**Background**

We inspect culverts, embankments and quarry faces for their owners, and we build our own field equipment. Our instruments now go in by hand, over loose rock and into places where nobody should stand. We need a battery-powered tracked ground robot chassis with long-travel suspension, steered by radio, to carry them.

**Goals**

- Carry 5 kg of instruments on the deck.
- Reach at least 2 m/s on level ground.
- With that load, climb a 25° slope, and hold there with the power off.
- Let any one ground support rise 50 mm over a stone, loaded, without reaching its stop.
- Keep 80 mm of ground clearance under the hull and everything fixed to it, loaded.
- Run for 2 hours at a mean draw of 150 W from a 25.2 V battery.

**Constraints**

- Five chassis a year.
- At most 1,100 mm long and 500 mm wide, for our van racks and the narrowest access gates.
- At most 25 kg without instruments. Two people load it, or a sling.
- Outdoor use in rain, mud and splashes, but no immersion.
- A gloved hand must be able to stop it from above. The stop must work whatever the software does.
- It must take our 2.4 GHz radio modem (100 x 56 x 16 mm, two antenna ports) and our charger's three-pin GX16 plug, 5 A.
- Cost aim: €15,000 per chassis for parts and labour, with no more than €10,000 spent once on tooling.
- Our workshop turns, mills, welds, prints, wires and assembles. Local firms supply sheet work, castings, mouldings, gears, springs, circuit boards and surface treatment.

---

**What the ground asks**

The chassis is planned at 20 kg, so it weighs 25 kg, or 245 N, with its load. Three cases size it:

- **Slope.** On 25° the weight pulls back with 104 N. Rolling loss at an assumed 15% adds 33 N. That is 68 N per belt.
- **One wheel on a rock.** The whole 245 N stands on a single road wheel, with its arm on the stop.
- **Turning on the spot.** With friction of 0.6 and 444 mm of belt on the ground, each belt needs 0.6 x 245 x 444 / 4 / 382 = 43 N.

**1. Five small wheels a side on trailing arms**

Three wheels a side, 222 mm apart, would leave 142 mm of bare belt between 80 mm wheels, and a stone would push in there. Five at 111 mm leave 31 mm.

Each arm is 111 mm long and rides about 41° below level. It swings from 57° below to 2° above, which gives 77 mm up and 20 mm down. Further down, a hanging wheel would touch the one ahead; at 57° it clears by 4 mm.

**2. Springs outside the hull**

A thin torsion bar across the hull could carry an arm. Ten bars would need ten sealed holes and would run just above the floor, where the battery and boards lie. I use oil-damped model-car shocks with our own coils, because they are cheap and can be changed from outside.

The trailing levers stand 105° from their arms, so the wheel force rises all the way to bump: 25 to 49 N at a middle wheel. Near ride height a wheel gains about 0.55 N/mm, so 5 kg in the middle of the deck sinks the hull about 9 mm.

**3. One pivot stack, used ten times**

Fork, arm and lever sit on a hexagonal hub under one ring nut. The hub turns on two composite bushes over a 15 mm stub. The stub carries 245 N x 63 mm = 15 N m from the wheel, about 48 MPa; the push of the stop adds about 10 MPa.

The arm is 6 mm S355 plate, 18 mm wide. Bending gives 70 MPa and the wheel's offset 75 MPa in torsion, about 150 MPa together. Its 26 mm set puts the belt's inner edge 2.5 mm outboard of the pivot screws.

The fork meets a polyurethane bumper at both ends of travel. The bumper's steel sleeve stops the arm before the shock bottoms. A fork finger then sees about 240 MPa, so it is wear steel.

**4. A sprung idler that hardly gives way**

When wheels rise, the belt goes slack. The idler therefore slides up to 37.5 mm forward on a 24 mm square bar in acetal liners, pushed by a long spring. The belt keeps about 27 N at ride height.

In reverse the drive pulls the belt through the idler and beats that spring. A buffer stops the slide after 15 mm, which frees at most 30 mm of belt. A stiffer spring would load the wheels and bearings all the time.

**5. Motors inside, drive wheels behind**

A 76 mm motor in line with the drive wheel would push the hull's end at least 86 mm further back. Instead each motor sits ahead, inside the hull. A 17:85 gear pair and an 18:30 chain take the power back to the wheel.

| At each drive wheel | Needed | Available |
|---|---|---|
| Slope, continuous | 68 N x 75 mm = 5.1 N m | 0.75 x 8.33 x 0.93 = 5.8 N m |
| Slope and turn | 5.1 + 3.2 = 8.3 N m | 15 N m peak |
| Holding, power off | 52 N x 75 mm = 3.9 N m | 1 N m brake x 8.33 = 8.3 N m |

At 310 rpm, 24 notches of 19.7 mm give 2.4 m/s. The chain sees 247 N at peak. Output and drive wheel each turn on two ball bearings over a fixed hollow spindle. The drive spindle clamps in a slot that sets the chain's sag.

The gap between carrier plate and belt is 23 mm wide, and an open chain in it could draw in a glove that reaches for the stop or a rear lug. A printed guard therefore roofs the upper half of each chain, with 4 mm of room over the links, and covers the small sprocket's outboard side. It ends 4.5 mm short of the belt, which lets no finger through.

**6. A hull of two milled walls and one bent sheet**

A welded box would need its motor pilots and dowel holes machined after welding. Two 10 mm walls, pocketed to 1.5 mm, carry all of those. A 2 mm pan makes bow, floor and stern.

The lid closes on foam squeezed to solid spacers. Lip seals close the gear cases, and a membrane vent lets the hull breathe. Four lugs take the sling. The radio sits on the deck under a printed cover.

**7. Stopping by wire**

The deck button has two contacts. One drops the battery contactor. The other cuts the line that feeds the brakes, gate drivers and driver logic. The brakes then close even if the contactor has welded. The price is a hard stop at speed, up to 0.6 g on the friction assumed; the buyer must say whether the instruments bear it.

The battery holds 25.2 V x 15 Ah = 378 Wh. Motors, brakes and encoders are all inside, so no cable crosses a moving joint.

**Making five a year**

The tooling limit allows one real tool, and the belt gets it.

- **Milled 6061:** hull walls, side plates, levers, lugs, motor end plates, guide blocks, slides, spring brackets. Inside corners suit the cutter.
- **Turned:** motor housings, spring rods and drive hubs in 6061; spindles, stubs, pivot hubs, axles and ring nuts in 7075.
- **Turned and milled acetal:** road wheels, idlers, drive wheels. The guide liners are milled acetal and the front shoes milled PA6.
- **Laser-cut:** pan, lid and battery strap in 5052; gear cases, carrier plates, encoder plates, anchors, front brackets and guide covers in 6061; arms in S355; forks in wear steel. Pan, strap and arms are then bent. Name plates are acrylic.
- **Gears and sprockets:** C45 output gears and 42CrMo4 rotor shafts, hobbed, hardened and ground; C45 sprockets, milled.
- **Moulded TPU:** the belts, in a segmented mould round a split former.
- **Others:** coiled springs, printed PA12 radio cover and chain guards, cut foam, etched and soldered boards.
- **Bought:** frameless motor sets, brakes, encoders, bearings, bushes, seals, chains, shocks, bumpers, battery, contactor, fuses, radio, antennas, switches and fasteners.

**Assembly**

1. Press nuts, studs and standoffs into the pan. Fit the main switch, boards, fuses, contactor and battery.
2. Build each motor on its wall, screw the walls into the pan and connect the cables.
3. Fit the side plates, with stubs, bumpers and anchors already on them.
4. Fit guides, slides, tension springs and idlers.
5. Fit output gears, cases, carriers, small sprockets, chain guards, drive wheels with their large sprockets, and chains.
6. Hang the arms from the rear forward, with each front bracket on before the front arm. Pin the shocks, then add wheels and front shoes.
7. Press the arms up, push the idlers back and slip the belts on.
8. Close the lid and screw on the lugs.

For service, a road wheel comes off with one screw once its belt is off. A belt comes off without opening the hull.

**Check against the brief**

| Target | Verdict |
|---|---|
| 5 kg load | Not shown: the stop fork's ring is only 2.4 mm thick over the hub's corners, and its stress must be worked out before release. The deck has no bolt pattern, so instruments are strapped to the lugs |
| 2 m/s | Not shown: the motor must turn at 2,115 rpm under load on 21 V, which its curve has to confirm |
| 25° slope | Met by calculation; grip and motor heat to be tested |
| Hold with power off | Met where grip exceeds tan 25° = 0.47: 8.3 against 3.9 N m. Nose down, the belt pulls the idler back onto its buffer, so the robot first settles by up to 30 mm |
| 50 mm stone, loaded | Met at a standstill: about 67 mm left with the load central, about 58 mm at the rearmost wheels with it behind the radio cover. Under drive the taut belt lifts the rearmost wheels further. Missed on the 25° slope: the belt's rear run rises at about 37°, so the climb presses hull and rearmost wheel together with another 68 x sin 37° = 41 N. Even shared by all five wheels, and less the 245 x (1 - cos 25°) / 2 = 11 N of weight that the slope takes off them, that costs 30 / (5 x 0.55) = 11 mm. The weight's backward pull, 52 N a side at a centre of mass assumed 150 mm above the ground, tilts the tail down and costs the rearmost wheel another 52 x 150 x 222 / (0.55 x 2 x (111² + 222²)) = 26 mm, which leaves about 58 - 11 - 26 = 21 mm. Before release the rear springs must be made stiff enough for stone and clearance, and the tail will ride harder; whether the shocks have room for such coils is still to be checked. On the level, 18 N of rolling pull may cost the rearmost wheel 18 x sin 37° / 0.55 = 20 mm and leave only 58 - 20 = 38 mm: to be worked out with those coils, then tested |
| 80 mm clearance, loaded | Met at a standstill with the load central: about 91 mm under the bumpers and 105 mm under the belly. Narrowly met with it behind the radio cover: about 85 mm under the rear bumpers, of which 2 kg over plan takes 20 / (10 x 0.55) = 4 mm. Arms, forks and front shoes hang lower, but they move with the wheels. Under drive the tail sinks further. Missed on the 25° slope, for the same reasons: 85 - 11 = 74 mm, less what the tilt takes. On the level the rolling pull may also take it below 80 mm: to be worked out likewise |
| 2 h at 150 W | Met by a new pack: 378 / 150 = 2.5 h. Its maker must confirm 300 Wh in frost and with age |
| 1,100 x 500 mm | Met: 918 x 451 mm, and 956 mm long with the idler fully out |
| 25 kg | Met on the planned 20 kg; to be weighed. Straps at the lugs serve two people or a sling: one lug's M3 screws hold 2 x 5 x 450 = 4,500 N, against 196 N |
| Rain, mud, splashes | To be tested |
| Stop from above, by wire | Met in the wiring; stopping distance to be tested |
| Radio and charger | Met: 184 x 86 x 22 mm under the cover, two antennas, and a three-pin GX16 socket for 7 A |
| Cost | Not costed: quotes are needed before release. Served by the single mould, ten equal pivots and model-car shocks |

**Weak spots:** the chains and shocks run open to mud, the belts have no cords and will stretch under peak pull, and hard reversing slackens them. Before release the guards must enclose the chains, the shocks need boots, and the belts' hold in the notches must be worked out, in reverse and at 15 / 0.075 = 200 N. A hard pull forward lifts the rearmost wheels and lowers the tail. The chains stay open below their guards, so until then hands belong there only with the main switch off. The model still has the softer rear springs.

design.py (build123d, millimetres) builds the pieces and their assembly, and ends with product, the parts list, where each made piece names the folder of its shop programs. Its other words: bodies: what moves as one, the first standing still; joins: how the copies of a body hold; joints: a tree, each at 0 in the pose drawn; stops: copies that meet at the end of a range; loops: pins that close a linkage; couples: gears, screws, belts and cables; rolls: how it runs on the floor; springs: their two ends; cables: drawn only; order: each copy with the way it comes from, and how far; show: about six seconds of the product at work; along: threaded on before the wire is fixed; bends: pressed aside as the other moves; yearly: how many are made in a year; spec: the ratings, loads, sizes and flows of such a product; drives: what moves each axis; tools: tool points with their payload. Part 1 of 4:

FILE: design.py
"""Tracked ground robot with ten sprung road wheels, sprung idlers and two moulded belts.

x runs rearward, y is the distance from the middle plane, h the height above the line of the arm pivots.
Pieces of the flanks are built as seen from the left: X rearward, Y up, Z outboard.
"""

import math

from build123d import *


# ---------------------------------------------------------------- threads and fits
PITCH = {3: 0.5, 4: 0.7, 5: 0.8, 6: 1.0, 8: 1.25, 10: 1.5}
CLEAR = {3: 3.4, 4: 4.5, 5: 5.5, 6: 6.6, 8: 9.0, 10: 11.0}
CLINCH_HOLE = {3: 4.2}
SINK = 2.24  # ISO 10642 head, in diameters
SLIP = 0.02  # off a fixed axle in a bearing, g6
PILOT_PLAY = 0.04
GRIP_METAL, GRIP_PLASTIC = 0.01, 0.08  # a bearing seat is so much smaller than its ring; in acetal a shoulder between the rings also holds the wheel
EDGE = 0.5  # lead-in chamfer
CORNER = 3.2  # the inside corners of pockets and hexagons are left round by the cutter
DOWEL_D, DOWEL_SLIP_D, DOWEL_SLOT, DOWEL_IN, DOWEL_ROOM = 4, 4.02, 1, 6, 7  # pressed into the hull wall; the second of a pair stands in a slot
BEARINGS = {6900: (10, 22, 6, 13.8), 6801: (12, 21, 5, 14.9), 6804: (20, 32, 7, 23.8), 6805: (25, 37, 7, 28.8)}  # bore, outside, width, inner ring
CIRCLIPS = {20: (19.0, 2.6, 4.0), 25: (23.9, 3.0, 4.4)}  # DIN 471: groove, band, lug
CLIP_T, CLIP_GROOVE = 1.2, 1.3
END_FLOAT = 0.1

# ---------------------------------------------------------------- hull
HULL_Y, WALL_T, WALL_POCKET = 120, 10, 8.5
HULL_FRONT, HULL_REAR, HULL_BOTTOM, HULL_TOP = 70, 700, -6, 108
PAN_T, PAN_BEND_R, PAN_FLANGE, CHIN_R, TAIL_R = 2, 2, 15, 25, 40
LID_T, SEAM_HOLE = 2, 3.8  # the holes take up the scatter of the pan's bends
GASKET_T, GASKET_GAP, GASKET_W, LIMITER_D, LIMITER_GRIP = 1.5, 1, 10, 6, 0.2  # closed-cell foam, squeezed by a third down to solid limiters
WALL_Y = HULL_Y - WALL_T
SEAM_Y = HULL_Y - WALL_T / 2
FLOOR_H = HULL_BOTTOM + PAN_T
RIM_H = HULL_TOP - LID_T - GASKET_GAP
FLANGE_Y = WALL_Y - 0.3
SEAM_DEPTH = 8
FLOOR_SCREW_X = [115, 225, 335, 445, 555, 645]
END_SCREW_H = [58, 90]
LID_SCREW_X = [78, 170, 365, 460, 545, 688]
LUG_X, LUG_W, LUG_H, LUG_HOLE, LUG_HOLE_Z = [270, 641], 16, 18, 8, 10  # a pair on each side of the centre of mass
LUG_FOOT_L, LUG_FOOT, LUG_SCREW = 40, 3, 15  # screwed through the lid into the walls
LUG_SCREW_X = [x + u * LUG_SCREW for x in LUG_X for u in (-1, 1)]
LUG_SCREWS = [(x, s * SEAM_Y) for s in (-1, 1) for x in LUG_SCREW_X]
LID_END_SCREWS = [(x, y) for x in (HULL_FRONT + 10, HULL_REAR - 10) for y in (-75, 0, 75)]
LID_SCREWS = [(x, s * SEAM_Y) for s in (-1, 1) for x in LID_SCREW_X] + LID_END_SCREWS
WALL_RIB_X, WALL_RIB_H, WALL_RIB, WALL_RIM = [164, 250, 340, 430, 520], 75, 3, 4  # behind the side plate
STERN_RIB_X, STERN_RIB_H = [520, 560, 600], [21, 43, 64, 85]
STERN_BOSSES, STERN_THREAD = [(549, 71), (563, 28)], 6  # tapped for accessories
HOUSING_X, HOUSING_L, HOUSING_W, HOUSING_H, HOUSING_WALL = 282, 188, 90, 24, 2
CHEEK_X, CHEEK_L, CHEEK_RISE = -14, 96, 8
HOUSING_SCREWS = [(sx * (HOUSING_L / 2 - 7), sy * (HOUSING_W / 2 - 7)) for sx in (-1, 1) for sy in (-1, 1)]
WHIP_AT, WHIP_LEAN, WHIP_L = (103, -50), 29, 215
STUBBY_AT, STUBBY_TURN, STUBBY_PATH = (92, 101), -34, [(0, 16), (-22, 66), (-3, 124)]
GROMMET_AT, GROMMET_HOLE = (208, 0), 16

# ---------------------------------------------------------------- suspension
PIVOT_X = [83 + 111 * k for k in range(5)]
ARM_L, ARM_T, ARM_W, ARM_OFFSET = 111, 6, 18, 26
ARM_BEND, ARM_BEND_R, ARM_BEND_AT = 40, 9, 54
ARM_BOSS_D, ARM_END_D = 36, 26
BUMP, DROOP = -2, 57  # the arm's angle below level; it rides at about 41, and a hanging wheel clears the one ahead by 4
POSE = [48, 48, 48, 48, 16]
PLATE_T, PLATE_POCKET = 8, 6.5
PLATE_Y = HULL_Y + PLATE_T
PLATE_OUTLINE = [(67, -14), (549, -14), (549, 26), (498, 107), (476, 107), (456, 75), (340, 75), (317, 107), (293, 107), (270, 75),
                 (176, 75), (172, 72.5), (60, 72.5), (54, 62), (67, 42)]
PLATE_CELLS = [[(490, -10), (545, -10), (545, 25), (497, 101), (490, 101)],
               [(419, -10), (484, -10), (484, 101), (478, 101), (458, 71), (419, 71)], [(373, -10), (413, -10), (413, 71), (373, 71)],
               [(308, -10), (367, -10), (367, 71), (308, 71)], [(243, -10), (302, -10), (302, 71), (243, 71)],
               [(197, -10), (237, -10), (237, 71), (197, 71)], [(191, 4), (191, 68), (143, 68), (133, 38)],
               [(72, -10), (191, -10), (191, -2), (130, 33), (72, 6)], [(72, 12), (127, 38), (137, 68), (72, 68)]]
PLATE_SCREWS = [(482, 99), (493, 99), (299, 99), (311, 99), (140, 62), (370, 22), (487, 22), (130, 35), (270, 14), (123, 3), (219, 6), (542, 17)]
PLATE_DOWELS = [(162, 22), (520, 48)]
SKIRT_SCREWS = [(x, -11.5) for x in (254, 370, 478)]  # they blank the threads for a load slung under the belly
SPARE_ANCHOR_HOLES = [(-25, 4), (-28, -5), (-20, -14)]
STUB_D, STUB_PLAY, STUB_PILOT, STUB_FOOT_D, STUB_FOOT, STUB_SCREW, STUB_THREADS = 15, 0.05, 3, 24, 0.5, 6, (8.6, 9.6)
PIVOT_BUSH_D, PIVOT_BUSH_L, PIVOT_BUSH_FLANGE_D, PIVOT_BUSH_T = 17, 9, 23, 1  # ISO 3547, 16.8 kN each
HUB_Y, HUB_L, HUB_FLANGE_D, HUB_FLANGE = PLATE_Y + STUB_FOOT, 21.5, 32, 1.5
HUB_AF, HUB_CORNER_D, HUB_THREAD_D, HUB_THREAD_PITCH = 26, 28.5, 25, 1
PIVOT_WASHER_D, PIVOT_WASHER_T = 22, 2
HEX_PLAY = 0.15  # across the flats in acetal, half of it in metal
FORK_T, FORK_FINGER, FORK_REACH, FORK_INDEX = 5, 6, 31, 60
FORK_Y = HUB_Y + HUB_FLANGE
ARM_Y = FORK_Y + FORK_T
LEVER_Y, LEVER_T, LEVER_L, LEVER_TIP_D, LEVER_SPARE = ARM_Y + ARM_T, 5, 35.5, 13, 25
LEVER_TURN, FRONT_LEVER_TURN, POST_THREAD = 105, -30, 7  # from the arm, so that a wheel's force rises all the way to bump; one setting for all trailing arms
NUT_Y, NUT_D, NUT_T, NUT_PIN_R = LEVER_Y + LEVER_T, 35, 4, 15
BUMPER_R, BUMPER_D, BUMPER_L, BUMPER_SCREW = 27, 16, 9, 6  # its sleeve ends the travel 6 degrees past first touch, before the shock does
FORK_SPREAD = (DROOP - BUMP) / 2 + math.degrees(math.asin((BUMPER_D + FORK_FINGER) / 2 / BUMPER_R))
ANCHOR_H, ANCHOR_T, ANCHOR_SCREWS = 63, 5, [(-10, -5), (-10, 5)]
FRONT_ANCHOR = (184, 60)
BRACKET_T, BRACKET_LIFT, EYE_LIFT, STANDOFF_D = 5, 20, 6, 8
BRACKET_Y = PLATE_Y + BRACKET_LIFT
BRACKET_SCREWS, BRACKET_R = [(157, 63), (240, 21), (254, 66)], 8
BRACKET_WINDOW = [(212, 62), (212, 42), (236, 28), (245, 62)]
EYE_D, EYE_W, EYE_ROOM, PIN_D, PIN_THREAD = 10, 7.6, 8, 5, 5
SHOCK_SHORT, SHOCK_LONG, SHOCK_TUBE_D, SHOCK_TUBE_L, SHOCK_ROD_D, PISTON_L = 97, 144, 11, 72, 3.5, 4
SHOCK_CAP_L, SHOCK_COLLAR_X, SHOCK_SEAT_L, SPIGOT_END, STUD_END = 20, 33, 16, 19, -10
COIL_BORE, COIL_SEAT_D, SPRING_WIRE = 11.6, 16, "spring steel"
# Wire, active coils, free length. From ride height to bump a wheel bears 20 to 57 N in front, 25 to 49 in the middle and 36 to 64 at the rear
COILS = {"front": (2.2, 18, 91), "middle": (2.2, 19, 94), "rear": (2.3, 18, 96)}
SHOE_TURN, SHOE_AT, SHOE_SCREW, SHOE_W, SHOE_RIM = 264, 22, 10.5, 32, 4.5
SHOE_TIP, SHOE_TIP_R, SHOE_BACK_R, SHOE_FACE, SHOE_BACK, SHOE_SLOT_X, SHOE_SINK = (17, 39), 7.5, 6, 27, 5, 3.8, 4
SHOE_WEB_L, SHOE_WEB_R = 46, 4.2  # the web between the loops ends square, 4 thick
WHEEL_D, WHEEL_W, WHEEL_HUB_D, GROOVE_W, WHEEL_RECESS, WINDOW_BEVEL = 80, 38, 30, 16, 2.2, 1
WHEEL_WINDOW = (17.5, 32.5, 9, 4.2)  # from and to radius, spoke width, corner radius
AXLE_THREAD_D, AXLE_PITCH, AXLE_FLANGE_D, AXLE_AF, AXLE_FLANGE, AXLE_THREAD = 10, 1, 22, 19, 5, 11.5
AXLE_Y = ARM_Y + ARM_T + ARM_OFFSET
WHEEL_Y = AXLE_Y + AXLE_FLANGE
TRACK_Y = WHEEL_Y + WHEEL_W / 2
SHOE_Y = TRACK_Y - SHOE_W / 2
PEDESTAL_W, PEDESTAL_THREAD = 8, 13.5  # behind the shoe

# ---------------------------------------------------------------- idler and its slide
IDLER = (-16.5, 94)
IDLER_D, IDLER_HUB_D, IDLER_WINDOW = 121, 48, (28, 49.5, 14, 7)
SLIDE_Y, SLIDE_W, SLIDE_HEAD_H, SLIDE_HEAD_L, SLIDE_STOP_X, SLIDE_STOP_L, SLIDE_END_X = 134, 24, 34, 44, 218, 7, 248
SLIDE_RIB_W, SLIDE_RIB_H = 5, 3  # along the back of its head
SLIDE_POCKET_END, SLIDE_POCKET_W, SLIDE_POCKET_DEEP = 207, 17, 20
RECOIL, BUFFER_L = 15, 15  # the idler gives way no further than the hanging wheels need, so that reversing and braking free little belt
SLIDE_MID_Y = SLIDE_Y + SLIDE_W / 2
GUIDE_X, GUIDE_L, GUIDE_H, GUIDE_COVER_T, NAME_PLATE_T = 115, 96, 42, 3, 1
LINER_T, LINER_PLAY, LINER_PROUD, LINER_BOSS_D, LINER_BOSS, LINER_BOSS_X = 3, 0.2, 1, 20, 2.5, 33
GUIDE_FLOOR, GUIDE_DEPTH = SLIDE_Y - LINER_T - HULL_Y, SLIDE_W + 2 * LINER_T
GUIDE_SCREWS, GUIDE_DOWELS, GUIDE_SEAT, GUIDE_COUNTERBORE = [(-16, 0), (16, 0)], [(28, 0), (-28, 0)], 7, 11.5
COVER_SCREWS = [(x, s * (GUIDE_H + GUIDE_DEPTH) / 4) for x in (-42, 42) for s in (-1, 1)]
ROD_D, ROD_L, ROD_BORE, ROD_BORE_L, ROD_STUD, SEAT_D, SEAT_T = 20, 198, 15, 120, 17, 30, 2.5
TOMMY_D, TOMMY_Z, ROD_THREAD, SLIDE_THREAD, COVER_THREAD = 4, 8, 19.5, 17.5, 8.5
STAY_X, STAY_T, STAY_L, STAY_H, STAY_FOOT, STAY_OUT, STAY_GUSSET = 377.5, 14, 44, 34, 8, 42, 4
STAY_SCREW_X, STAY_DOWEL_X = [24, 36], STAY_T / 2
BUSH_D, BUSH_L, BUSH_FLANGE = 23, 16.5, 1.5
TENSION_COIL_D, TENSION_WIRE, TENSION_COILS, TENSION_FREE = 26, 2, 24, 240  # 27 N in the belt at the ride height, 15 with all wheels at bump
TENSION_FROM, TENSION_TO = IDLER[0] + SLIDE_END_X + SEAT_T, STAY_X - BUSH_FLANGE

# ---------------------------------------------------------------- drive
OUTPUT, DRIVE = (641, 44), (748, 76)
MODULE, PINION_TEETH, GEAR_TEETH, GEAR_W, BACKLASH, NECK_R = 1, 17, 85, 8, 0.06, 7
NOSE_TURN, NOSE_R, CASE_R, CASE_T, CASE_ROOM_R, PINION_ROOM_R = 188, 18, 57, 10, 45, 12.5
CASE_BOLT_R, CASE_BOLT_TURNS, CASE_KEEL_TURN = 51.5, [0, 45, 90, 128, 163, 213, 315], 270
CARRIER_Y, CARRIER_T, CARRIER_END_R = HULL_Y + CASE_T, 6, 46
CARRIER_HOLES = (7, 31, 19)  # count, circle and size, behind the large sprocket
CASE_DOWEL_TURNS, CASE_DOWEL_L = [338, 146], 20  # they centre the seal and take the chain's pull
SEAL_SHAFT_D, SEAL_D, SEAL_T, SEAL_LEAD = 45, 55, 5, 6.5  # DIN 3760, with a cone that leads the lip on
GEAR_Y, GEAR_HUB_D, GEAR_HUB_L, GEAR_AF, GEAR_THREAD_D, GEAR_HOLES = HULL_Y + 1, 40, 39, 37, 36, (10, 31, 15)
CHAIN_PITCH, CHAIN_LINKS, ROLLER_D, CHAIN_INSIDE, CHAIN_PLATE, CHAIN_H = 12.7, 42, 7.75, 3.4, 1.1, 9.5  # ISO 606 081
SMALL_TEETH, LARGE_TEETH, SPROCKET_T, SPROCKET_Y = 18, 30, 3, 143.5
SPROCKET_HOLES = (8, 27, 4.5)  # count, circle and size, in the small one
COLLAR_D, COLLAR_L, COLLAR_PIN_R = 45, 13, 20
SPINDLE_PILOT_D, SPINDLE_END, SPINDLE_SCREW = 16, 3, 20
OUTPUT_PILOT, IDLER_PILOT = 1.8, 3
CHAIN_TAKE_UP = 3  # the drive spindle is clamped in a slot that sets the chain's sag
GUARD_ROOM, GUARD_T, GUARD_W = 4, 3, 18.5  # over the chain; it ends 4.5 short of the belt
GUARD_FOOT_X, GUARD_FOOT_R, GUARD_SCREW_R = 8, 42, 40  # the foot passes over the small sprocket
DRIVE_D, DRIVE_W, DRIVE_CORE_D, DRIVE_DISH_D, DRIVE_DISH, DRIVE_WINDOW = 148, 62, 62, 120, 17.5, (32.5, 50, 15, 6)
DRIVE_TEETH, NOTCH_W, NOTCH_DEEP, NOTCH_LONG, WHEEL_THREAD = 24, 9, 10, 12.5, 12
DRIVE_HUB_Y, DRIVE_HUB_L, DRIVE_AF, DRIVE_CORNER_D, DRIVE_FLANGE_D, DRIVE_BOLT_R = 141, 82, 44, 49, 63, 26.5
DRIVE_Y = TRACK_Y - DRIVE_W / 2
MOTOR_D, MOTOR_L, MOTOR_PILOT_D, MOTOR_PILOT, MOTOR_FRONT, MOTOR_SEAT_Z = 76, 36, 24, 4, 10, 3
STATOR_D, STATOR_BORE, STACK_L, WINDING_L, STACK_Z, ROTOR_BORE, AIR_GAP = 70, 51, 10, 5, 16.5, 40, 0.6
END_PLATE_T, END_SPIGOT, END_PLATE_BORE, MOTOR_TIE_R, LEAD_HOLE_R, LEAD_HOLE_D = 7, 1.5, 17, 42, 30.5, 4.5
BRAKE_D, BRAKE_L, BRAKE_BOLT_R, BRAKE_FLANGE, TAIL_D = 56, 30, 24, 3, 8
ENCODER_PLATE_T, ENCODER_D, ENCODER_L, ENCODER_BOLT_R, ENCODER_EAR = 4, 30, 12, 21, 2.5
CODE_D, CODE_L, CODE_Z, CODE_SCREW = 13, 8, 1, 3  # the code wheel's hub and its set screw
BRAKE_Z = MOTOR_L + END_PLATE_T
ENCODER_Z = BRAKE_Z + BRAKE_L + ENCODER_PLATE_T
KEY_Z, KEY_L, KEY_W, KEY_DEEP = BRAKE_Z + BRAKE_FLANGE + 5, 8, 2, 1.2  # DIN 6885 A

# ---------------------------------------------------------------- belt
BELT_W, BELT_T, BELT_TEETH = 64, 2.5, 104  # unstretched, its middle line has the notches' pitch of 19.7
HORN = ((5, 13), (2, 5), 23)  # length and width at the root, at the tip, height
TOOTH, TOOTH_Y = ((5.5, 11), (3.5, 10), 8), 25.5
CLEAT = ((5, 62), (3.5, 50), 7)
DRAPE, DRAPE_R = (622, -143), 70
PIVOT_Z = CLEAT[2] + BELT_T + WHEEL_D / 2 + ARM_L * math.sin(math.radians(POSE[0]))

# ---------------------------------------------------------------- electrics
BATTERY_X, BATTERY, PAD_T = 300, (170, 90, 74), 3
STRAP_W, STRAP_T, STRAP_FOOT, PAD_SQUEEZE = 60, 1.5, 20, 0.9
STRAP_HALF, STRAP_TOP = BATTERY[0] / 2 + 0.5, BATTERY[2] + 2 * (PAD_T - PAD_SQUEEZE)
STRAP_EAR_Y, STRAP_EAR_Z, STRAP_EAR_H, STRAP_EAR_L = BATTERY[1] / 2 + 0.5, 23, 30, 10  # they pass the pack's terminals as the strap goes on
BATTERY_POST_X, BATTERY_POST_H = 65, 60
STRAP_SCREWS = [(sx * (BATTERY[0] / 2 + 14), sy * 20) for sx in (-1, 1) for sy in (-1, 1)]
BOARD_T, BOARD_LIFT, BOARD_INSET, BOARD_CORNER, BOARD_HOLE = 1.6, 8, 4.5, 3, 3.2
DRIVER, DRIVER_AT = (110, 96), [(482, -53), (482, 53)]
CONTROL, CONTROL_AT = (76, 110), (138, 0)
DRIVER_PLUGS = {"supply": (-43, 16), "phases": (44, 0), "bus": (-49, -22), "hall": (-12, 42), "encoder": (6, 42), "brake": (21, 42)}
CONTROL_PLUGS = {"supply": (31, -38), "coil": (31, -27), "stop": (31, -14.5), "left": (31, 1), "right": (31, 17), "radio": (31, 35)}
POWER_PITCH, UNIT_FOOT, FLOOR_STUD_D, FLOOR_STUD_L = 10, 8, 4, 16
LOGIC_PITCH = 3.96  # JST VH: the control board's supply plug fits no other socket
FUSE_AT, FUSE_BOLT, FUSE, FUSE_STUD = (250, -88), 34, (54, 22, 20), 15
LOGIC_FUSE_AT, LOGIC_FUSE_BOLT, LOGIC_FUSE, LOGIC_FUSE_STUD = (165, -88), 24, (34, 18, 16), 9
CABLE_CLIPS = [(x, s * 61) for x in (250, 378) for s in (-1, 1)]
CONTACTOR_AT, CONTACTOR_BOLT, CONTACTOR, CONTACTOR_STUD, STUD_L = (331, -88), 27, (40, 32, 40), 10, 8
RADIO_AT, RADIO, RADIO_SCREWS = (300, 0), (100, 56, 16), [(-40, 0), (40, 0)]
PANEL_H, SWITCH_AT, SOCKET_AT, VENT_AT = 72, (-50, 12), (50, 16), (85, 8)  # y and hole
STOP_AT, STOP_D, STOP_DEEP = (668, 0), 16, 38  # on the deck, where a hand strikes it from above
SEALING_T, SEALING_GAP = 1, 0.8  # rubber washers under the fittings, free and squeezed
SEALING_D = {6: 12, 8: 13, 12: 16, 16: 20}
SOCKET_HEAD_D, SOCKET_HEAD, SWITCH_NUT_T, SWITCH_BUSH_L, SWITCH_L = 19, 6, 2.5, 12, 29.5


# ================================================================ places worked out from the sizes
def polar(r, angle, at=(0, 0)):
    return (at[0] + r * math.cos(math.radians(angle)), at[1] + r * math.sin(math.radians(angle)))


def heading(a, b):
    return math.degrees(math.atan2(b[1] - a[1], b[0] - a[0]))


def ring_of(r, count, start=0, at=(0, 0)):
    return [polar(r, start + 360 * k / count, at) for k in range(count)]


def shifted(points, by):
    return [(x + by[0], y + by[1]) for x, y in points]


def wheel_at(k):
    return polar(ARM_L, -POSE[k], (PIVOT_X[k], 0))


def lever_turn(k, angle):
    return (LEVER_TURN if k else FRONT_LEVER_TURN) - angle


def fork_turn(k, angle):
    return 180 + (FORK_INDEX if k else -FORK_INDEX) - angle


def lever_tip(k, angle):
    return polar(LEVER_L, lever_turn(k, angle), (PIVOT_X[k], 0))


def anchor_at(k):
    return (PIVOT_X[k - 1], ANCHOR_H) if k else FRONT_ANCHOR


def bumper_at(k):
    return polar(BUMPER_R, fork_turn(k, (BUMP + DROOP) / 2), (PIVOT_X[k], 0))


def shock_length(k):
    return math.dist(anchor_at(k), lever_tip(k, POSE[k]))


def shock_y(k):
    return (PLATE_Y + ANCHOR_T if k else BRACKET_Y + BRACKET_T + EYE_LIFT) + EYE_ROOM / 2


def coil_length(k):
    return shock_length(k) - SHOCK_COLLAR_X - SHOCK_SEAT_L


def board_holes(size, at=(0, 0)):
    return [(at[0] + sx * (size[0] / 2 - BOARD_INSET), at[1] + sy * (size[1] / 2 - BOARD_INSET)) for sx in (-1, 1) for sy in (-1, 1)]


def sprocket_r(teeth):
    return CHAIN_PITCH / 2 / math.sin(math.pi / teeth)


MOTOR = polar(MODULE * (PINION_TEETH + GEAR_TEETH) / 2, NOSE_TURN, OUTPUT)
MOTOR_TIES = ring_of(MOTOR_TIE_R, 4, 45)
LEAD_HOLES = [polar(LEAD_HOLE_R, 180 + a) for a in (-21, -7, 7, 21)]
CASE_BOLTS = [polar(CASE_BOLT_R, a) for a in CASE_BOLT_TURNS]
CASE_DOWELS = [polar(CASE_BOLT_R, a) for a in CASE_DOWEL_TURNS]
CASE_KEEL = polar(CASE_BOLT_R, CASE_KEEL_TURN)
NOSE = (MOTOR[0] - OUTPUT[0], MOTOR[1] - OUTPUT[1])
REACH = (DRIVE[0] - OUTPUT[0], DRIVE[1] - OUTPUT[1])
CARRIER_WINDOWS = ring_of(CARRIER_HOLES[1], CARRIER_HOLES[0], heading(OUTPUT, DRIVE), REACH)
GUARD_SCREWS = ring_of(GUARD_SCREW_R, CARRIER_HOLES[0], heading(OUTPUT, DRIVE) + 180 / CARRIER_HOLES[0], REACH)[:3]  # between the windows
SHOE_MOUNTS = [polar(SHOE_SCREW, SHOE_TURN - FRONT_LEVER_TURN + a, polar(SHOE_AT, SHOE_TURN - FRONT_LEVER_TURN)) for a in (-90, 90)]
WALL_THREADS = [*PLATE_SCREWS, *[(STAY_X + x, IDLER[1]) for x in STAY_SCREW_X], *shifted(CASE_BOLTS, OUTPUT), *shifted(MOTOR_TIES, MOTOR)]
GUIDE_THREADS = shifted(GUIDE_SCREWS, (GUIDE_X, IDLER[1]))
SLIDE_DOWELS = [*shifted(GUIDE_DOWELS, (GUIDE_X, IDLER[1])), (STAY_X + STAY_DOWEL_X, IDLER[1])]  # they line the guide up with the rod's bush
WALL_DOWELS = [*PLATE_DOWELS, *SLIDE_DOWELS, *shifted(CASE_DOWELS, OUTPUT)]
WALL_EDGE_HOLES = ([((x, FLOOR_H), (0, 1)) for x in FLOOR_SCREW_X] + [((x, RIM_H), (0, -1)) for x in LID_SCREW_X + LUG_SCREW_X]
                   + [((x, h), (way, 0)) for x, way in ((HULL_FRONT + PAN_T, 1), (HULL_REAR - PAN_T, -1)) for h in END_SCREW_H])
SPARE_HOLES = [p for k in (3, 4) for p in shifted(SPARE_ANCHOR_HOLES, anchor_at(k))]
ANCHOR_THREADS = [p for k in range(1, 5) for p in shifted(ANCHOR_SCREWS, anchor_at(k))]
BOARD_POSTS = [p for at in DRIVER_AT for p in board_holes(DRIVER, at)] + board_holes(CONTROL, CONTROL_AT)
FLOOR_BOLTS = [(at[0] + s * bolt, at[1]) for at, bolt in ((FUSE_AT, FUSE_BOLT), (LOGIC_FUSE_AT, LOGIC_FUSE_BOLT), (CONTACTOR_AT, CONTACTOR_BOLT)) for s in (-1, 1)]
STRAP_BOLTS = shifted(STRAP_SCREWS, (BATTERY_X, 0))


def wrap(circles):
    """A band laid anticlockwise round (centre, radius) circles, on the far side of those with a negative radius: the heading of each straight run."""
    return [heading(a, b) - math.degrees(math.asin((rb - ra) / math.dist(a, b))) for (a, ra), (b, rb) in zip(circles, circles[1:] + circles[:1])]


def belt_circles():
    half = BELT_T / 2
    return [(DRIVE, DRIVE_D / 2 + half), (IDLER, IDLER_D / 2 + half), (wheel_at(0), WHEEL_D / 2 + half), (wheel_at(3), WHEEL_D / 2 + half),
            (DRAPE, -DRAPE_R), (wheel_at(4), WHEEL_D / 2 + half)]


def belt_stations():
    """Place and heading of each row of teeth on the belt's middle line; the first lies in a notch of the drive wheel."""
    circles, legs = belt_circles(), []
    runs = wrap(circles)
    for k, (centre, r) in enumerate(circles):
        turn = (runs[k] - runs[k - 1]) % 360 if r > 0 else -((runs[k - 1] - runs[k]) % 360)
        after, r_after = circles[(k + 1) % len(circles)]
        start = polar(r, runs[k] - 90, centre)
        legs += [(math.radians(turn) * r, centre, r, runs[k - 1]), (math.dist(start, polar(r_after, runs[k] - 90, after)), start, 0, runs[k])]
    length, stations, notch = sum(leg[0] for leg in legs), [], 360 / DRIVE_TEETH
    first = math.radians((sprocket_turns()[1] - runs[-1] + 90) % notch + 4 * notch) * circles[0][1]
    for n in range(BELT_TEETH):
        s, k = (first + n * length / BELT_TEETH) % length, 0
        while s > legs[k][0]:
            s, k = s - legs[k][0], k + 1
        _, point, r, way = legs[k]
        way += math.degrees(s / r) if r else 0
        stations.append((polar(r, way - 90, point) if r else polar(s, way, point), way))
    return stations


def chain_pins():
    """The chain's pins about the motor output, anticlockwise from where it runs onto the large sprocket."""
    small, large = sprocket_r(SMALL_TEETH), sprocket_r(LARGE_TEETH)
    top, bottom = wrap([(REACH, large), ((0, 0), small)])
    on_large, on_small = (top - bottom) % 360 * LARGE_TEETH / 360, (bottom - top) % 360 * SMALL_TEETH / 360
    run, pins = (CHAIN_LINKS - on_large - on_small) / 2, []
    for s in range(CHAIN_LINKS):
        if s < on_large:
            pins.append(polar(large, bottom - 90 + s * 360 / LARGE_TEETH, REACH))
        elif s < on_large + run:
            pins.append(polar((s - on_large) * CHAIN_PITCH, top, polar(large, top - 90, REACH)))
        elif s < on_large + run + on_small:
            pins.append(polar(small, top - 90 + (s - on_large - run) * 360 / SMALL_TEETH))
        else:
            pins.append(polar((s - on_large - run - on_small) * CHAIN_PITCH, bottom, polar(small, bottom - 90)))
    return pins


def sprocket_turns():
    """How far the small and the large sprocket are turned for the rollers to lie in their seats."""
    pins = chain_pins()
    return heading((0, 0), min(pins)), heading(REACH, pins[0])


# ================================================================ sketches and cutters that several pieces share
def eased(profile):
    """The (r, z) points of a turned profile; a third number chamfers that corner."""
    points = []
    for before, p, after in zip(profile[-1:] + profile[:-1], profile, profile[1:] + profile[:1]):
        points += [polar(p[2], heading(p, q), p) for q in (before, after)] if len(p) > 2 else [p]
    return points


def half_section(profile):
    with BuildSketch(Plane.XZ) as section:
        Polygon(*eased(profile), align=None)
    return section.sketch


def band(circles):
    """The outline of a band round (centre, radius) circles: straight runs and arcs."""
    runs = wrap(circles)
    with BuildSketch() as outline:
        with BuildLine():
            for k, (centre, r) in enumerate(circles):
                turn = (runs[k] - runs[k - 1]) % 360 if r > 0 else -((runs[k - 1] - runs[k]) % 360)
                after, r_after = circles[(k + 1) % len(circles)]
                ThreePointArc(*[polar(r, runs[k - 1] - 90 + turn * f, centre) for f in (0, 0.5, 1)])
                Line(polar(r, runs[k] - 90, centre), polar(r_after, runs[k] - 90, after))
        make_face()
    return outline.sketch


def hexagon(across, turn=0):
    with BuildSketch() as hole:
        RegularPolygon(across / 2, 6, major_radius=False, rotation=turn)
        fillet(hole.vertices(), CORNER)
    return hole.sketch


def broached(across):
    with BuildSketch() as hole:
        RegularPolygon(across / 2, 6, major_radius=False)
    return hole.sketch


def dowel_seats(pair):
    """A round hole for the first dowel, and a slot toward it for the second."""
    with BuildSketch() as seats:
        with Locations(pair[0]):
            Circle(DOWEL_SLIP_D / 2)
        with Locations(pair[1]):
            SlotCenterToCenter(DOWEL_SLOT, DOWEL_SLIP_D, rotation=heading(*pair))
    return seats.sketch


def window_edges(wheel):
    """The rims of the windows in a wheel's outboard face."""
    return [edge for rim in wheel.faces().sort_by(Axis.Z)[-1].inner_wires() if len(rim.edges()) > 2 for edge in rim.edges()]


def flats(across, outside):
    """What is milled from a round shank to leave a hexagon."""
    with BuildSketch() as waste:
        Circle(outside / 2 + 1)
        RegularPolygon(across / 2, 6, major_radius=False, mode=Mode.SUBTRACT)
    return waste.sketch


def windows(inner, outer, spoke, corner):
    """Six windows between straight spokes."""
    with BuildSketch() as one:
        Circle(outer)
        start = spoke / 2 / math.sin(math.radians(30))
        Polygon((start, 0), polar(2 * outer, -30, (start, 0)), polar(2 * outer, 30, (start, 0)), align=None, mode=Mode.INTERSECT)
        with Locations((inner, 0)):
            Rectangle(2 * outer, 2 * outer, align=(Align.MIN, Align.CENTER), mode=Mode.INTERSECT)
        fillet(one.vertices(), corner)
    with BuildSketch() as six:
        with PolarLocations(0, 6):
            add(one.sketch)
    return six.sketch


def pockets(cells, pads):
    """Milled pockets inside polygonal cells that keep clear of (centre, radius) pads; a pad near a rib is tied to it."""
    faces = []
    for cell in cells:
        rim = Wire.make_polygon(cell)
        room = Face(rim)
        with BuildSketch() as core:  # where the cutter's axis can go
            Polygon(*cell, align=None)
            offset(amount=-CORNER, kind=Kind.INTERSECTION)
            for centre, r in pads:
                gap, foot, _ = rim.distance_to_with_closest_points((*centre, 0))
                if core.faces() and room.distance_to((*centre, 0)) < r:
                    with Locations(Location(centre, heading(centre, (foot.X, foot.Y)))):
                        Circle(r + CORNER, mode=Mode.SUBTRACT)
                        if core.faces() and room.is_inside((*centre, 0)) and CORNER < gap < r + 2 * CORNER + 1:
                            Rectangle(gap, 2 * (r + CORNER), align=(Align.MIN, Align.CENTER), mode=Mode.SUBTRACT)
        faces += [Face(f.outer_wire().offset_2d(CORNER), [w.offset_2d(-CORNER) for w in f.inner_wires()]) for f in core.faces() if f.area > 25]
    return Sketch(faces)


def gear_outline(teeth):
    """Involute teeth of 20 degrees, one of them on +X."""
    pitch_r, angle = MODULE * teeth / 2, math.radians(20)
    base, root, tip = pitch_r * math.cos(angle), pitch_r - 1.25 * MODULE, pitch_r + MODULE

    def half(r):
        a = math.acos(base / max(r, base))
        return math.degrees((math.pi * MODULE / 2 - BACKLASH) / 2 / pitch_r + math.tan(angle) - angle - math.tan(a) + a)

    low, step = max(base, root + 0.3 * MODULE), 360 / teeth
    foot = half(low) + math.degrees(0.2 * MODULE / root)
    with BuildSketch() as outline:
        with BuildLine():
            for k in range(teeth):
                for side in (-1, 1):
                    ThreePointArc(*[polar(r, k * step + side * half(r)) for r in (low, (low + tip) / 2, tip)])
                    Line(polar(low, k * step + side * half(low)), polar(root, k * step + side * foot))
                Line(polar(tip, k * step - half(tip)), polar(tip, k * step + half(tip)))
                Line(polar(root, k * step + foot), polar(root, (k + 1) * step - foot))
        make_face()
    return outline.sketch


def sprocket_outline(teeth):
    """Roller seats, one of them on +X, and flanks that let the rollers swing in."""
    r, step, seat = sprocket_r(teeth), 360 / teeth, ROLLER_D / 2 + 0.12
    with BuildSketch() as outline:
        with BuildLine():
            for k in range(teeth):
                here, tops = polar(r, k * step), []
                there = polar(r, (k + 1) * step)
                for near, far, side in ((here, there, 1), (there, here, -1)):
                    way = heading(near, far)
                    foot, top = polar(seat, way + side * 10, near), polar(3.4, way - side * 90, polar(5.5, way, near))
                    Line(foot, top)
                    tops.append(top)
                Line(*tops)
                ThreePointArc(polar(seat, heading(here, polar(r, (k - 1) * step)) - 10, here), polar(r - seat, k * step), polar(seat, heading(here, there) + 10, here))
        make_face()
    return outline.sketch


def tapped(d, depth):
    """A blind tapped hole below z = 0, with the tap drill's run-on and point."""
    core, end = (d - PITCH[d]) / 2, depth + 2 * PITCH[d]
    with BuildPart() as hole:
        revolve(half_section([(0, 0), (0, -end - 0.6 * core), (core, -end), (core, -depth), (d / 2, -depth), (d / 2, 0)]), Axis.Z)
    return hole.part


def reamed(d, depth):
    """A blind reamed hole below z = 0, with the drill's run-on and point."""
    core, end = round(d - 0.2, 1) / 2, depth + 1
    with BuildPart() as hole:
        revolve(half_section([(0, 0), (0, -end - 0.36 * core), (core, -end), (core, -depth), (d / 2, -depth), (d / 2, 0)]), Axis.Z)
    return hole.part


def bearing_bore(size, start, end, grip, low=0, high=0):
    """The inside of a hub, from its far end back: a seat at each end, sunk by low and high, and a shoulder for the outer rings between."""
    _, outside, width, inner = BEARINGS[size]
    seat, neck = (outside - grip) / 2, math.ceil((outside + inner) / 2 + 0.5) / 2
    return [(seat, end, EDGE), (seat, end - high - width), (neck, end - high - width), (neck, start + low + width), (seat, start + low + width), (seat, start, EDGE)]


def thread_end(d, pitch, shoulder, end):
    """An outside thread with its relief, from a shoulder to the end."""
    root = d / 2 - 0.7 * pitch
    return [(root, shoulder), (root, shoulder + 1.5 * pitch), (d / 2, shoulder + 1.5 * pitch), (d / 2, end, 0.7 * pitch)]


def tube_profile(outside, bore, length, edge=EDGE):
    return [(bore / 2, 0), (outside / 2, 0, edge), (outside / 2, length, edge), (bore / 2, length)]


UP = (Align.CENTER, Align.CENTER, Align.MIN)
DOWN = (Align.CENTER, Align.CENTER, Align.MAX)


# ================================================================ hull
def hull_side(inset):
    """The hull's side view, inset from the pan's outer skin, up to the rim."""
    with BuildSketch() as side:
        Polygon((HULL_FRONT + inset, RIM_H), (HULL_FRONT + inset, HULL_BOTTOM + inset), (HULL_REAR - inset, HULL_BOTTOM + inset), (HULL_REAR - inset, RIM_H), align=None)
        fillet(side.vertices().group_by(Axis.Y)[0].sort_by(Axis.X)[0], CHIN_R + PAN_T - inset)
        fillet(side.vertices().group_by(Axis.Y)[0].sort_by(Axis.X)[-1], TAIL_R + PAN_T - inset)
    return side.sketch


def wall_cells():
    """The pockets of the outboard face, which all drain, and those of the inboard face, where side plate and guide cover the outside."""

    def grid(xs, hs):
        gap = WALL_RIB / 2
        return [[(x0 + gap, h0 + gap), (x1 - gap, h0 + gap), (x1 - gap, h1 - gap), (x0 + gap, h1 - gap)] for x0, x1 in zip(xs, xs[1:]) for h0, h1 in zip(hs, hs[1:])]

    low, high = FLOOR_H + WALL_RIM, RIM_H - WALL_RIM
    bow = HULL_FRONT + CHIN_R / 2
    return (grid(WALL_RIB_X, [WALL_RIB_H, high]) + grid(STERN_RIB_X, [low, *STERN_RIB_H, high]),
            grid([bow, WALL_RIB_X[0]], [low, WALL_RIB_H + 2 * WALL_RIM]) + grid(WALL_RIB_X, [low, WALL_RIB_H]))


def gear_room_cells():
    cells = []  # pockets between ribs that run out from the output spindle
    for turn in (-50, 10, 70, 250):
        apex = polar(WALL_RIB * 2, turn, OUTPUT)
        cells.append([polar(r, turn + a, apex) for r, a in ((10, -30), (37, -30), (38, -10), (38, 10), (37, 30), (10, 30))])
    return cells


def make_hull_wall(right=False):
    pads = ([(p, 5.5) for p in WALL_THREADS + WALL_DOWELS + STERN_BOSSES] + [(p, 8) for p in GUIDE_THREADS]
            + [(polar(7, heading((0, 0), way), at), 7.5) for at, way in WALL_EDGE_HOLES])
    outboard, inboard = wall_cells()
    with BuildPart() as wall:
        extrude(hull_side(PAN_T), WALL_T)
        for cells, solid in ((outboard, [(OUTPUT, CASE_R), (MOTOR, NOSE_R + 6)]), (gear_room_cells(), [])):
            extrude(Plane.XY.offset(WALL_T) * pockets(cells, pads + solid), WALL_POCKET, dir=(0, 0, -1), mode=Mode.SUBTRACT)
        extrude(pockets(inboard, pads), WALL_POCKET, dir=(0, 0, 1), mode=Mode.SUBTRACT)
        for points, d in ((WALL_THREADS, 4), (GUIDE_THREADS, 6), (WALL_DOWELS, DOWEL_D)):
            with Locations(*points):
                Hole(d / 2)
        with Locations(*[(*p, WALL_T) for p in STERN_BOSSES]):
            add(tapped(3, STERN_THREAD), mode=Mode.SUBTRACT)
        with Locations(MOTOR):
            Hole(MOTOR_PILOT_D / 2)
        with Locations((*OUTPUT, WALL_T)):
            CounterBoreHole(4, SPINDLE_PILOT_D / 2, OUTPUT_PILOT + 0.2)
        with Locations(*[Plane((*at, WALL_T / 2), z_dir=(-way[0], -way[1], 0)) for at, way in WALL_EDGE_HOLES]):
            add(tapped(3, SEAM_DEPTH), mode=Mode.SUBTRACT)
        if right:
            mirror(about=Plane.XZ, mode=Mode.REPLACE)
    return wall.part


def pan_floor_holes():
    return ([((x, s * SEAM_Y), SEAM_HOLE) for s in (-1, 1) for x in FLOOR_SCREW_X] + [(p, CLINCH_HOLE[3]) for p in BOARD_POSTS]
            + [(p, FLOOR_STUD_D) for p in STRAP_BOLTS + FLOOR_BOLTS])


def pan_end_holes(rear):
    seams = [((s * SEAM_Y, h), SEAM_HOLE) for s in (-1, 1) for h in END_SCREW_H]
    return seams + [((y, PANEL_H), d + 0.2) for y, d in (SWITCH_AT, SOCKET_AT, VENT_AT) if rear]


def make_belly_pan():
    """Bow, floor and stern in one sheet, in the hull's own frame; the lid's flanges lie between the walls."""
    fold = PAN_BEND_R + PAN_T
    with BuildPart() as pan:
        with BuildSketch(Plane.XZ):
            add(hull_side(0))
            add(hull_side(PAN_T), mode=Mode.SUBTRACT)
            with Locations((HULL_FRONT, RIM_H - fold)):
                Rectangle(HULL_REAR, fold, align=Align.MIN, mode=Mode.SUBTRACT)
        extrude(amount=HULL_Y, both=True)
        for x, way in ((HULL_FRONT, 1), (HULL_REAR, -1)):
            with BuildSketch(Plane.XZ) as flange:
                Polygon(*[(x + way * u, RIM_H - v) for u, v in ((0, fold), (0, 0), (PAN_FLANGE, 0), (PAN_FLANGE, PAN_T), (PAN_T, PAN_T), (PAN_T, fold))], align=None)
                for inset, r in ((0, fold), (PAN_T, PAN_BEND_R)):
                    fillet(flange.vertices().sort_by_distance((x + way * inset, RIM_H - inset, 0))[0], r)
            extrude(amount=FLANGE_Y, both=True)
            for (y, h), d in pan_end_holes(way < 0):
                with Locations(Plane((x, y, h), z_dir=(1, 0, 0))):
                    Hole(d / 2, 2 * PAN_T)
        for at, d in pan_floor_holes():
            with Locations((*at, FLOOR_H)):
                Hole(d / 2, 2 * PAN_T)
        with Locations(*[(*at, RIM_H) for at in LID_END_SCREWS]):
            Hole(CLINCH_HOLE[3] / 2, 2 * PAN_T)
    return pan.part


def lid_outline(hole_d):
    with BuildSketch() as outline:
        with Locations(((HULL_FRONT + HULL_REAR) / 2, 0)):
            RectangleRounded(HULL_REAR - HULL_FRONT, 2 * HULL_Y, 2)
        with Locations(*LID_SCREWS, *LUG_SCREWS):
            Circle(hole_d / 2, mode=Mode.SUBTRACT)
    return outline.sketch


def make_lid():
    with BuildPart() as lid:
        extrude(lid_outline(SEAM_HOLE), LID_T)
        for points, d in (([WHIP_AT, STUBBY_AT], CLEAR[6]), ([GROMMET_AT], GROMMET_HOLE), ([STOP_AT], STOP_D + 0.2),
                          (shifted(HOUSING_SCREWS, (HOUSING_X, 0)) + shifted(RADIO_SCREWS, RADIO_AT), CLEAR[3])):
            with Locations(*points):
                Hole(d / 2)
    return lid.part


def make_lid_gasket():
    with BuildPart() as gasket:
        extrude(lid_outline(LIMITER_D - LIMITER_GRIP), GASKET_T)
        with BuildSketch():
            with Locations(((HULL_FRONT + HULL_REAR) / 2, 0)):
                RectangleRounded(HULL_REAR - HULL_FRONT - 2 * PAN_FLANGE, 2 * (HULL_Y - GASKET_W), 4)
        extrude(amount=GASKET_T, mode=Mode.SUBTRACT)
    return gasket.part


def make_deck_housing():
    """The radio's cover, with an arched guard cheek on each side."""
    with BuildPart() as housing:
        with BuildSketch():
            RectangleRounded(HOUSING_L, HOUSING_W, 8)
        extrude(amount=HOUSING_H)
        fillet(housing.edges().group_by(Axis.Z)[-1], 4)
        for z in (8, 18):  # ribs along the sides
            with Locations((-14, 0, z)):
                Box(HOUSING_L - 46, HOUSING_W + 2, 2.5)
        for side in (-1, 1):
            with BuildSketch(Plane.XZ.offset(side * (HOUSING_W / 2 - 1))):
                with BuildLine():
                    left, right = CHEEK_X - CHEEK_L / 2, CHEEK_X + CHEEK_L / 2
                    Polyline((left, HOUSING_H + 1), (left, 0), (right, 0), (right, HOUSING_H + 1))
                    ThreePointArc((right, HOUSING_H + 1), (CHEEK_X, HOUSING_H + CHEEK_RISE), (left, HOUSING_H + 1))
                make_face()
                with Locations((CHEEK_X, HOUSING_H + 3.5)):
                    Circle(2.5, mode=Mode.SUBTRACT)
            extrude(amount=side * 3)
        with BuildSketch():
            RectangleRounded(HOUSING_L - 2 * HOUSING_WALL, HOUSING_W - 2 * HOUSING_WALL, 6)
            with Locations(*HOUSING_SCREWS):
                Circle(5.5, mode=Mode.SUBTRACT)
        extrude(amount=HOUSING_H - HOUSING_WALL - 0.5, mode=Mode.SUBTRACT)
        with Locations(*HOUSING_SCREWS):
            Cylinder(LIMITER_D / 2, GASKET_GAP, align=DOWN)  # feet that stand on the lid, through the gasket
            Hole(1.15, 10)
    return housing.part


def make_housing_gasket():
    with BuildPart() as gasket:
        with BuildSketch():
            RectangleRounded(HOUSING_L, HOUSING_W, 8)
            RectangleRounded(HOUSING_L - 12, HOUSING_W - 12, 2, mode=Mode.SUBTRACT)
            with Locations(*HOUSING_SCREWS):
                Circle(6)
                Circle(LIMITER_D / 2 + 0.2, mode=Mode.SUBTRACT)
        extrude(amount=GASKET_T)
    return gasket.part


def make_lifting_lug():
    """An eye on a foot, as wide as the wall under it; Y is up."""
    with BuildPart() as lug:
        with BuildSketch() as outline:
            Rectangle(LUG_FOOT_L, LUG_FOOT, align=(Align.CENTER, Align.MIN))
            Rectangle(LUG_W, LUG_H, align=(Align.CENTER, Align.MIN))
            fillet([v for v in outline.vertices() if abs(v.X) < LUG_W and 0 < v.Y < LUG_HOLE_Z], CORNER)
            fillet(outline.vertices().group_by(Axis.Y)[-1], 5)
            with Locations((0, LUG_HOLE_Z)):
                Circle(LUG_HOLE / 2, mode=Mode.SUBTRACT)
        extrude(amount=WALL_T / 2, both=True)
        with Locations(*[Plane.XZ * Pos(u * LUG_SCREW, 0) for u in (-1, 1)]):
            Hole(CLEAR[3] / 2)
    return lug.part


def make_battery_strap():
    half, top = STRAP_HALF, STRAP_TOP
    with BuildPart() as strap:
        with BuildSketch(Plane.XZ) as hat:
            foot = half + STRAP_T + STRAP_FOOT
            inside = [(-foot, 0), (-half, 0), (-half, top), (half, top), (half, 0), (foot, 0)]
            outside = [(foot, STRAP_T), (half + STRAP_T, STRAP_T), (half + STRAP_T, top + STRAP_T), (-half - STRAP_T, top + STRAP_T), (-half - STRAP_T, STRAP_T), (-foot, STRAP_T)]
            Polygon(*inside, *outside, align=None)
            for corners, r in (([inside[2], inside[3], outside[1], outside[4]], PAN_BEND_R), ([inside[1], inside[4], outside[2], outside[3]], PAN_BEND_R + STRAP_T)):
                fillet([hat.vertices().sort_by_distance((*p, 0))[0] for p in corners], r)
        extrude(amount=STRAP_W / 2, both=True)
        with BuildSketch(Plane.XY.offset(STRAP_EAR_Z)):  # an ear round each corner holds the pack sideways
            RectangleRounded(2 * (half + STRAP_T), 2 * (STRAP_EAR_Y + STRAP_T), PAN_BEND_R + STRAP_T)
            RectangleRounded(2 * half, 2 * STRAP_EAR_Y, PAN_BEND_R, mode=Mode.SUBTRACT)
            Rectangle(2 * (half - STRAP_EAR_L), 4 * STRAP_EAR_Y, mode=Mode.SUBTRACT)
        extrude(amount=STRAP_EAR_H)
        with Locations(*STRAP_SCREWS):
            Hole(CLEAR[5] / 2, 2 * STRAP_T)  # wide, for the scatter of the bends
    return strap.part


def make_battery_pad():
    with BuildPart() as pad:
        with BuildSketch():
            RectangleRounded(BATTERY[0] - 20, STRAP_W, 5)
        extrude(amount=PAD_T)
    return pad.part


def make_board(size):
    with BuildPart() as board:
        with BuildSketch():
            RectangleRounded(*size, BOARD_CORNER)
            with Locations(*board_holes(size)):
                Circle(BOARD_HOLE / 2, mode=Mode.SUBTRACT)
        extrude(amount=BOARD_T)
    return board.part


def make_driver_board():
    return make_board(DRIVER)


def make_control_board():
    return make_board(CONTROL)


# ================================================================ suspension
def make_side_plate(right=False):
    pivots, bumpers = [(x, 0) for x in PIVOT_X], [bumper_at(k) for k in range(5)]
    anchors = [anchor_at(k) for k in range(1, 5)]
    pads = ([(p, 17) for p in pivots] + [(p, 9) for p in bumpers] + [((x - 4, h), 17) for x, h in anchors]
            + [(p, 6) for p in SKIRT_SCREWS + PLATE_SCREWS + PLATE_DOWELS + BRACKET_SCREWS])
    with BuildPart() as plate:
        with BuildSketch() as outline:
            Polygon(*PLATE_OUTLINE, align=None)
            fillet(outline.vertices(), 5.5)
            for points, r in ((bumpers[1:], BUMPER_D / 2), (SKIRT_SCREWS, 5.5)):
                with Locations(*points):
                    Circle(r)
            fillet([v for v in outline.vertices() if abs(v.Y - PLATE_OUTLINE[0][1]) < 0.01 and PIVOT_X[0] < v.X < PIVOT_X[-1]], CORNER)
        extrude(amount=PLATE_T)
        extrude(Plane.XY.offset(PLATE_T) * pockets(PLATE_CELLS, pads), PLATE_POCKET, dir=(0, 0, -1), mode=Mode.SUBTRACT)
        for points, d in ((PLATE_SCREWS + anchors, CLEAR[4]), (bumpers, BUMPER_SCREW), (BRACKET_SCREWS + SKIRT_SCREWS, 4), (ANCHOR_THREADS + SPARE_HOLES, 3)):
            with Locations(*points):
                Hole(d / 2)
        extrude(dowel_seats(PLATE_DOWELS), PLATE_T, mode=Mode.SUBTRACT)
        with Locations(*[(*p, PLATE_T) for p in pivots]):
            Hole(STUB_FOOT_D / 2, STUB_PILOT)
        with Locations(*[Pos(*p) * Rot(180, 0, 0) for p in pivots]):
            CounterSinkHole(CLEAR[STUB_SCREW] / 2, SINK * STUB_SCREW / 2, counter_sink_angle=90)
        if right:
            mirror(about=Plane.XZ, mode=Mode.REPLACE)
    return plate.part


def pivot_stub_profile():
    r, foot, end = (STUB_D - STUB_PLAY) / 2, (STUB_FOOT_D - PILOT_PLAY) / 2, STUB_FOOT + HUB_L + PIVOT_BUSH_T + 2 * END_FLOAT
    return [(0, -STUB_PILOT), (foot, -STUB_PILOT, EDGE), (foot, STUB_FOOT), (r, STUB_FOOT), (r, end, EDGE), (0, end)]


def make_pivot_stub():
    profile = pivot_stub_profile()
    with BuildPart() as stub:
        revolve(half_section(profile), Axis.Z)
        for end, depth in zip((Pos(0, 0, profile[0][1]) * Rot(180, 0, 0), Pos(0, 0, profile[-1][1])), STUB_THREADS):
            with Locations(end):
                add(tapped(STUB_SCREW, depth), mode=Mode.SUBTRACT)
    return stub.part


HUB_HEX_END = NUT_Y - HUB_Y - 1.5 * HUB_THREAD_PITCH

def pivot_hub_profile():
    bore, recess = (PIVOT_BUSH_D - GRIP_METAL) / 2, STUB_FOOT_D / 2 + 0.5
    return [(HUB_FLANGE_D / 2, 0, 0.3), (HUB_FLANGE_D / 2, HUB_FLANGE), (HUB_CORNER_D / 2, HUB_FLANGE), (HUB_CORNER_D / 2, HUB_HEX_END, EDGE),
            *thread_end(HUB_THREAD_D, HUB_THREAD_PITCH, HUB_HEX_END, HUB_L), (bore, HUB_L, EDGE), (bore, PIVOT_BUSH_T, EDGE), (recess, PIVOT_BUSH_T), (recess, 0)]


def make_pivot_hub():
    with BuildPart() as hub:
        revolve(half_section(pivot_hub_profile()), Axis.Z)
        extrude(Plane.XY.offset(HUB_FLANGE) * flats(HUB_AF, HUB_FLANGE_D), HUB_L, mode=Mode.SUBTRACT)
    return hub.part


def pivot_nut_profile():
    return tube_profile(NUT_D, HUB_THREAD_D, NUT_T)


def make_pivot_nut():
    with BuildPart() as nut:
        revolve(half_section(pivot_nut_profile()), Axis.Z)
        with Locations(*ring_of(NUT_PIN_R, 2)):
            Hole(1)  # for a pin spanner
    return nut.part


def make_stop_fork():
    with BuildPart() as fork:
        with BuildSketch():
            Circle(NUT_D / 2)
            for side in (-1, 1):
                with Locations(Rot(0, 0, side * FORK_SPREAD) * Pos(FORK_REACH / 2, 0)):
                    SlotOverall(FORK_REACH, FORK_FINGER)
            add(broached(HUB_AF + HEX_PLAY / 2), mode=Mode.SUBTRACT)
        extrude(amount=FORK_T)
    return fork.part


def arm_outline(length):
    with BuildSketch() as outline:
        Circle(ARM_BOSS_D / 2)
        with Locations((length, 0)):
            Circle(ARM_END_D / 2)
        Rectangle(length, ARM_W, align=(Align.MIN, Align.CENTER))
        fillet([v for v in outline.vertices() if abs(abs(v.Y) - ARM_W / 2) < 0.01], 6)
        add(broached(HUB_AF + HEX_PLAY / 2), mode=Mode.SUBTRACT)
    return outline.sketch


def make_swing_arm():
    """A flat plate bent to an S, which sets the wheel outboard of the next pivot."""
    slope, lean = ARM_OFFSET / math.tan(math.radians(ARM_BEND)), ARM_T / 2 * math.tan(math.radians(ARM_BEND / 2))
    under = [(-ARM_BOSS_D, 0), (ARM_BEND_AT + lean, 0), (ARM_BEND_AT + slope + lean, ARM_OFFSET), (ARM_L + ARM_END_D, ARM_OFFSET)]
    over = [(x - 2 * lean, z + ARM_T) for x, z in under]
    with BuildPart() as arm:
        with BuildSketch(Plane.XZ) as edge_view:
            Polygon(*under, *over[::-1], align=None)
            for corners, r in (((over[1], under[2]), ARM_BEND_R), ((under[1], over[2]), ARM_BEND_R + ARM_T)):
                fillet([edge_view.vertices().sort_by_distance((*p, 0))[0] for p in corners], r)
        extrude(amount=ARM_BOSS_D, both=True)
        extrude(arm_outline(ARM_L), 2 * ARM_OFFSET, both=True, mode=Mode.INTERSECT)
        with Locations((ARM_L, 0)):
            Hole(AXLE_THREAD_D / 2)
    return arm.part


AXLE_END = AXLE_FLANGE + WHEEL_W - WHEEL_RECESS + 2 * END_FLOAT


def wheel_axle_profile():
    bore, _, _, ring = BEARINGS[6900]
    r, flange, shoulder = (bore - SLIP) / 2, AXLE_FLANGE_D / 2, ring / 2 - 0.2
    stud = [(radius, -z, *edge) for radius, z, *edge in thread_end(AXLE_THREAD_D, AXLE_PITCH, 0, ARM_T)[::-1]]
    return [(0, -ARM_T), *stud, (flange, 0, 0.3), (flange, AXLE_FLANGE - 1, 0.3), (shoulder, AXLE_FLANGE - 1), (shoulder, AXLE_FLANGE), (r, AXLE_FLANGE),
            (r, AXLE_END, EDGE), (0, AXLE_END)]


def make_wheel_axle():
    """A stub whose flange is drawn tight against the arm; it has two flats for the spanner."""
    with BuildPart() as axle:
        revolve(half_section(wheel_axle_profile()), Axis.Z)
        Box(2 * AXLE_FLANGE_D, AXLE_AF, 3 * AXLE_END, mode=Mode.INTERSECT)
        with Locations((0, 0, AXLE_END)):
            add(tapped(5, AXLE_THREAD), mode=Mode.SUBTRACT)
    return axle.part


def lever_outline():
    with BuildSketch() as outline:
        add(band([((0, 0), 10), ((LEVER_L, 0), LEVER_TIP_D / 2)]))
        Circle(NUT_D / 2)
        fillet([v for v in outline.vertices() if 10 < v.X < NUT_D / 2 - 0.1], 5)
    return outline.sketch


def make_shock_lever():
    """It is turned over for the right side."""
    with BuildPart() as lever:
        extrude(lever_outline(), LEVER_T)
        extrude(hexagon(HUB_AF + HEX_PLAY / 2, -LEVER_TURN), LEVER_T, mode=Mode.SUBTRACT)
        with Locations((LEVER_L, 0), (LEVER_SPARE, 0)):
            Hole(2)
    return lever.part


def make_front_lever(right=False):
    """The front arm's lever points down; it carries the shoe on a pedestal, and its shock on a post."""
    with BuildPart() as lever:
        with BuildSketch():
            add(band([((0, 0), NUT_D / 2), *[(p, 6) for p in SHOE_MOUNTS], ((LEVER_L, 0), LEVER_TIP_D / 2)]))
            add(hexagon(HUB_AF + HEX_PLAY / 2, FRONT_LEVER_TURN), mode=Mode.SUBTRACT)
        extrude(amount=LEVER_T)
        post = shock_y(0) - EYE_ROOM / 2 - LEVER_Y
        with Locations((LEVER_L, 0)):
            Cylinder(EYE_D / 2, post, align=UP)
        with BuildSketch():
            with Locations(Rot(0, 0, SHOE_TURN - FRONT_LEVER_TURN) * Pos(SHOE_AT, 0)):
                SlotCenterToCenter(2 * SHOE_SCREW, PEDESTAL_W, rotation=90)
        extrude(amount=SHOE_Y - LEVER_Y)
        with Locations(*[(*p, SHOE_Y - LEVER_Y) for p in SHOE_MOUNTS]):
            add(tapped(4, PEDESTAL_THREAD), mode=Mode.SUBTRACT)
        with Locations((LEVER_L, 0, post)):
            add(tapped(4, POST_THREAD), mode=Mode.SUBTRACT)
        if right:
            mirror(about=Plane.XZ, mode=Mode.REPLACE)
    return lever.part


def make_shock_anchor():
    with BuildPart() as anchor:
        extrude(band([(ANCHOR_SCREWS[0], 4), ((0, 0), 8), (ANCHOR_SCREWS[1], 4)]), ANCHOR_T)
        Hole(2)
        with Locations(*ANCHOR_SCREWS):
            Hole(CLEAR[3] / 2)
    return anchor.part
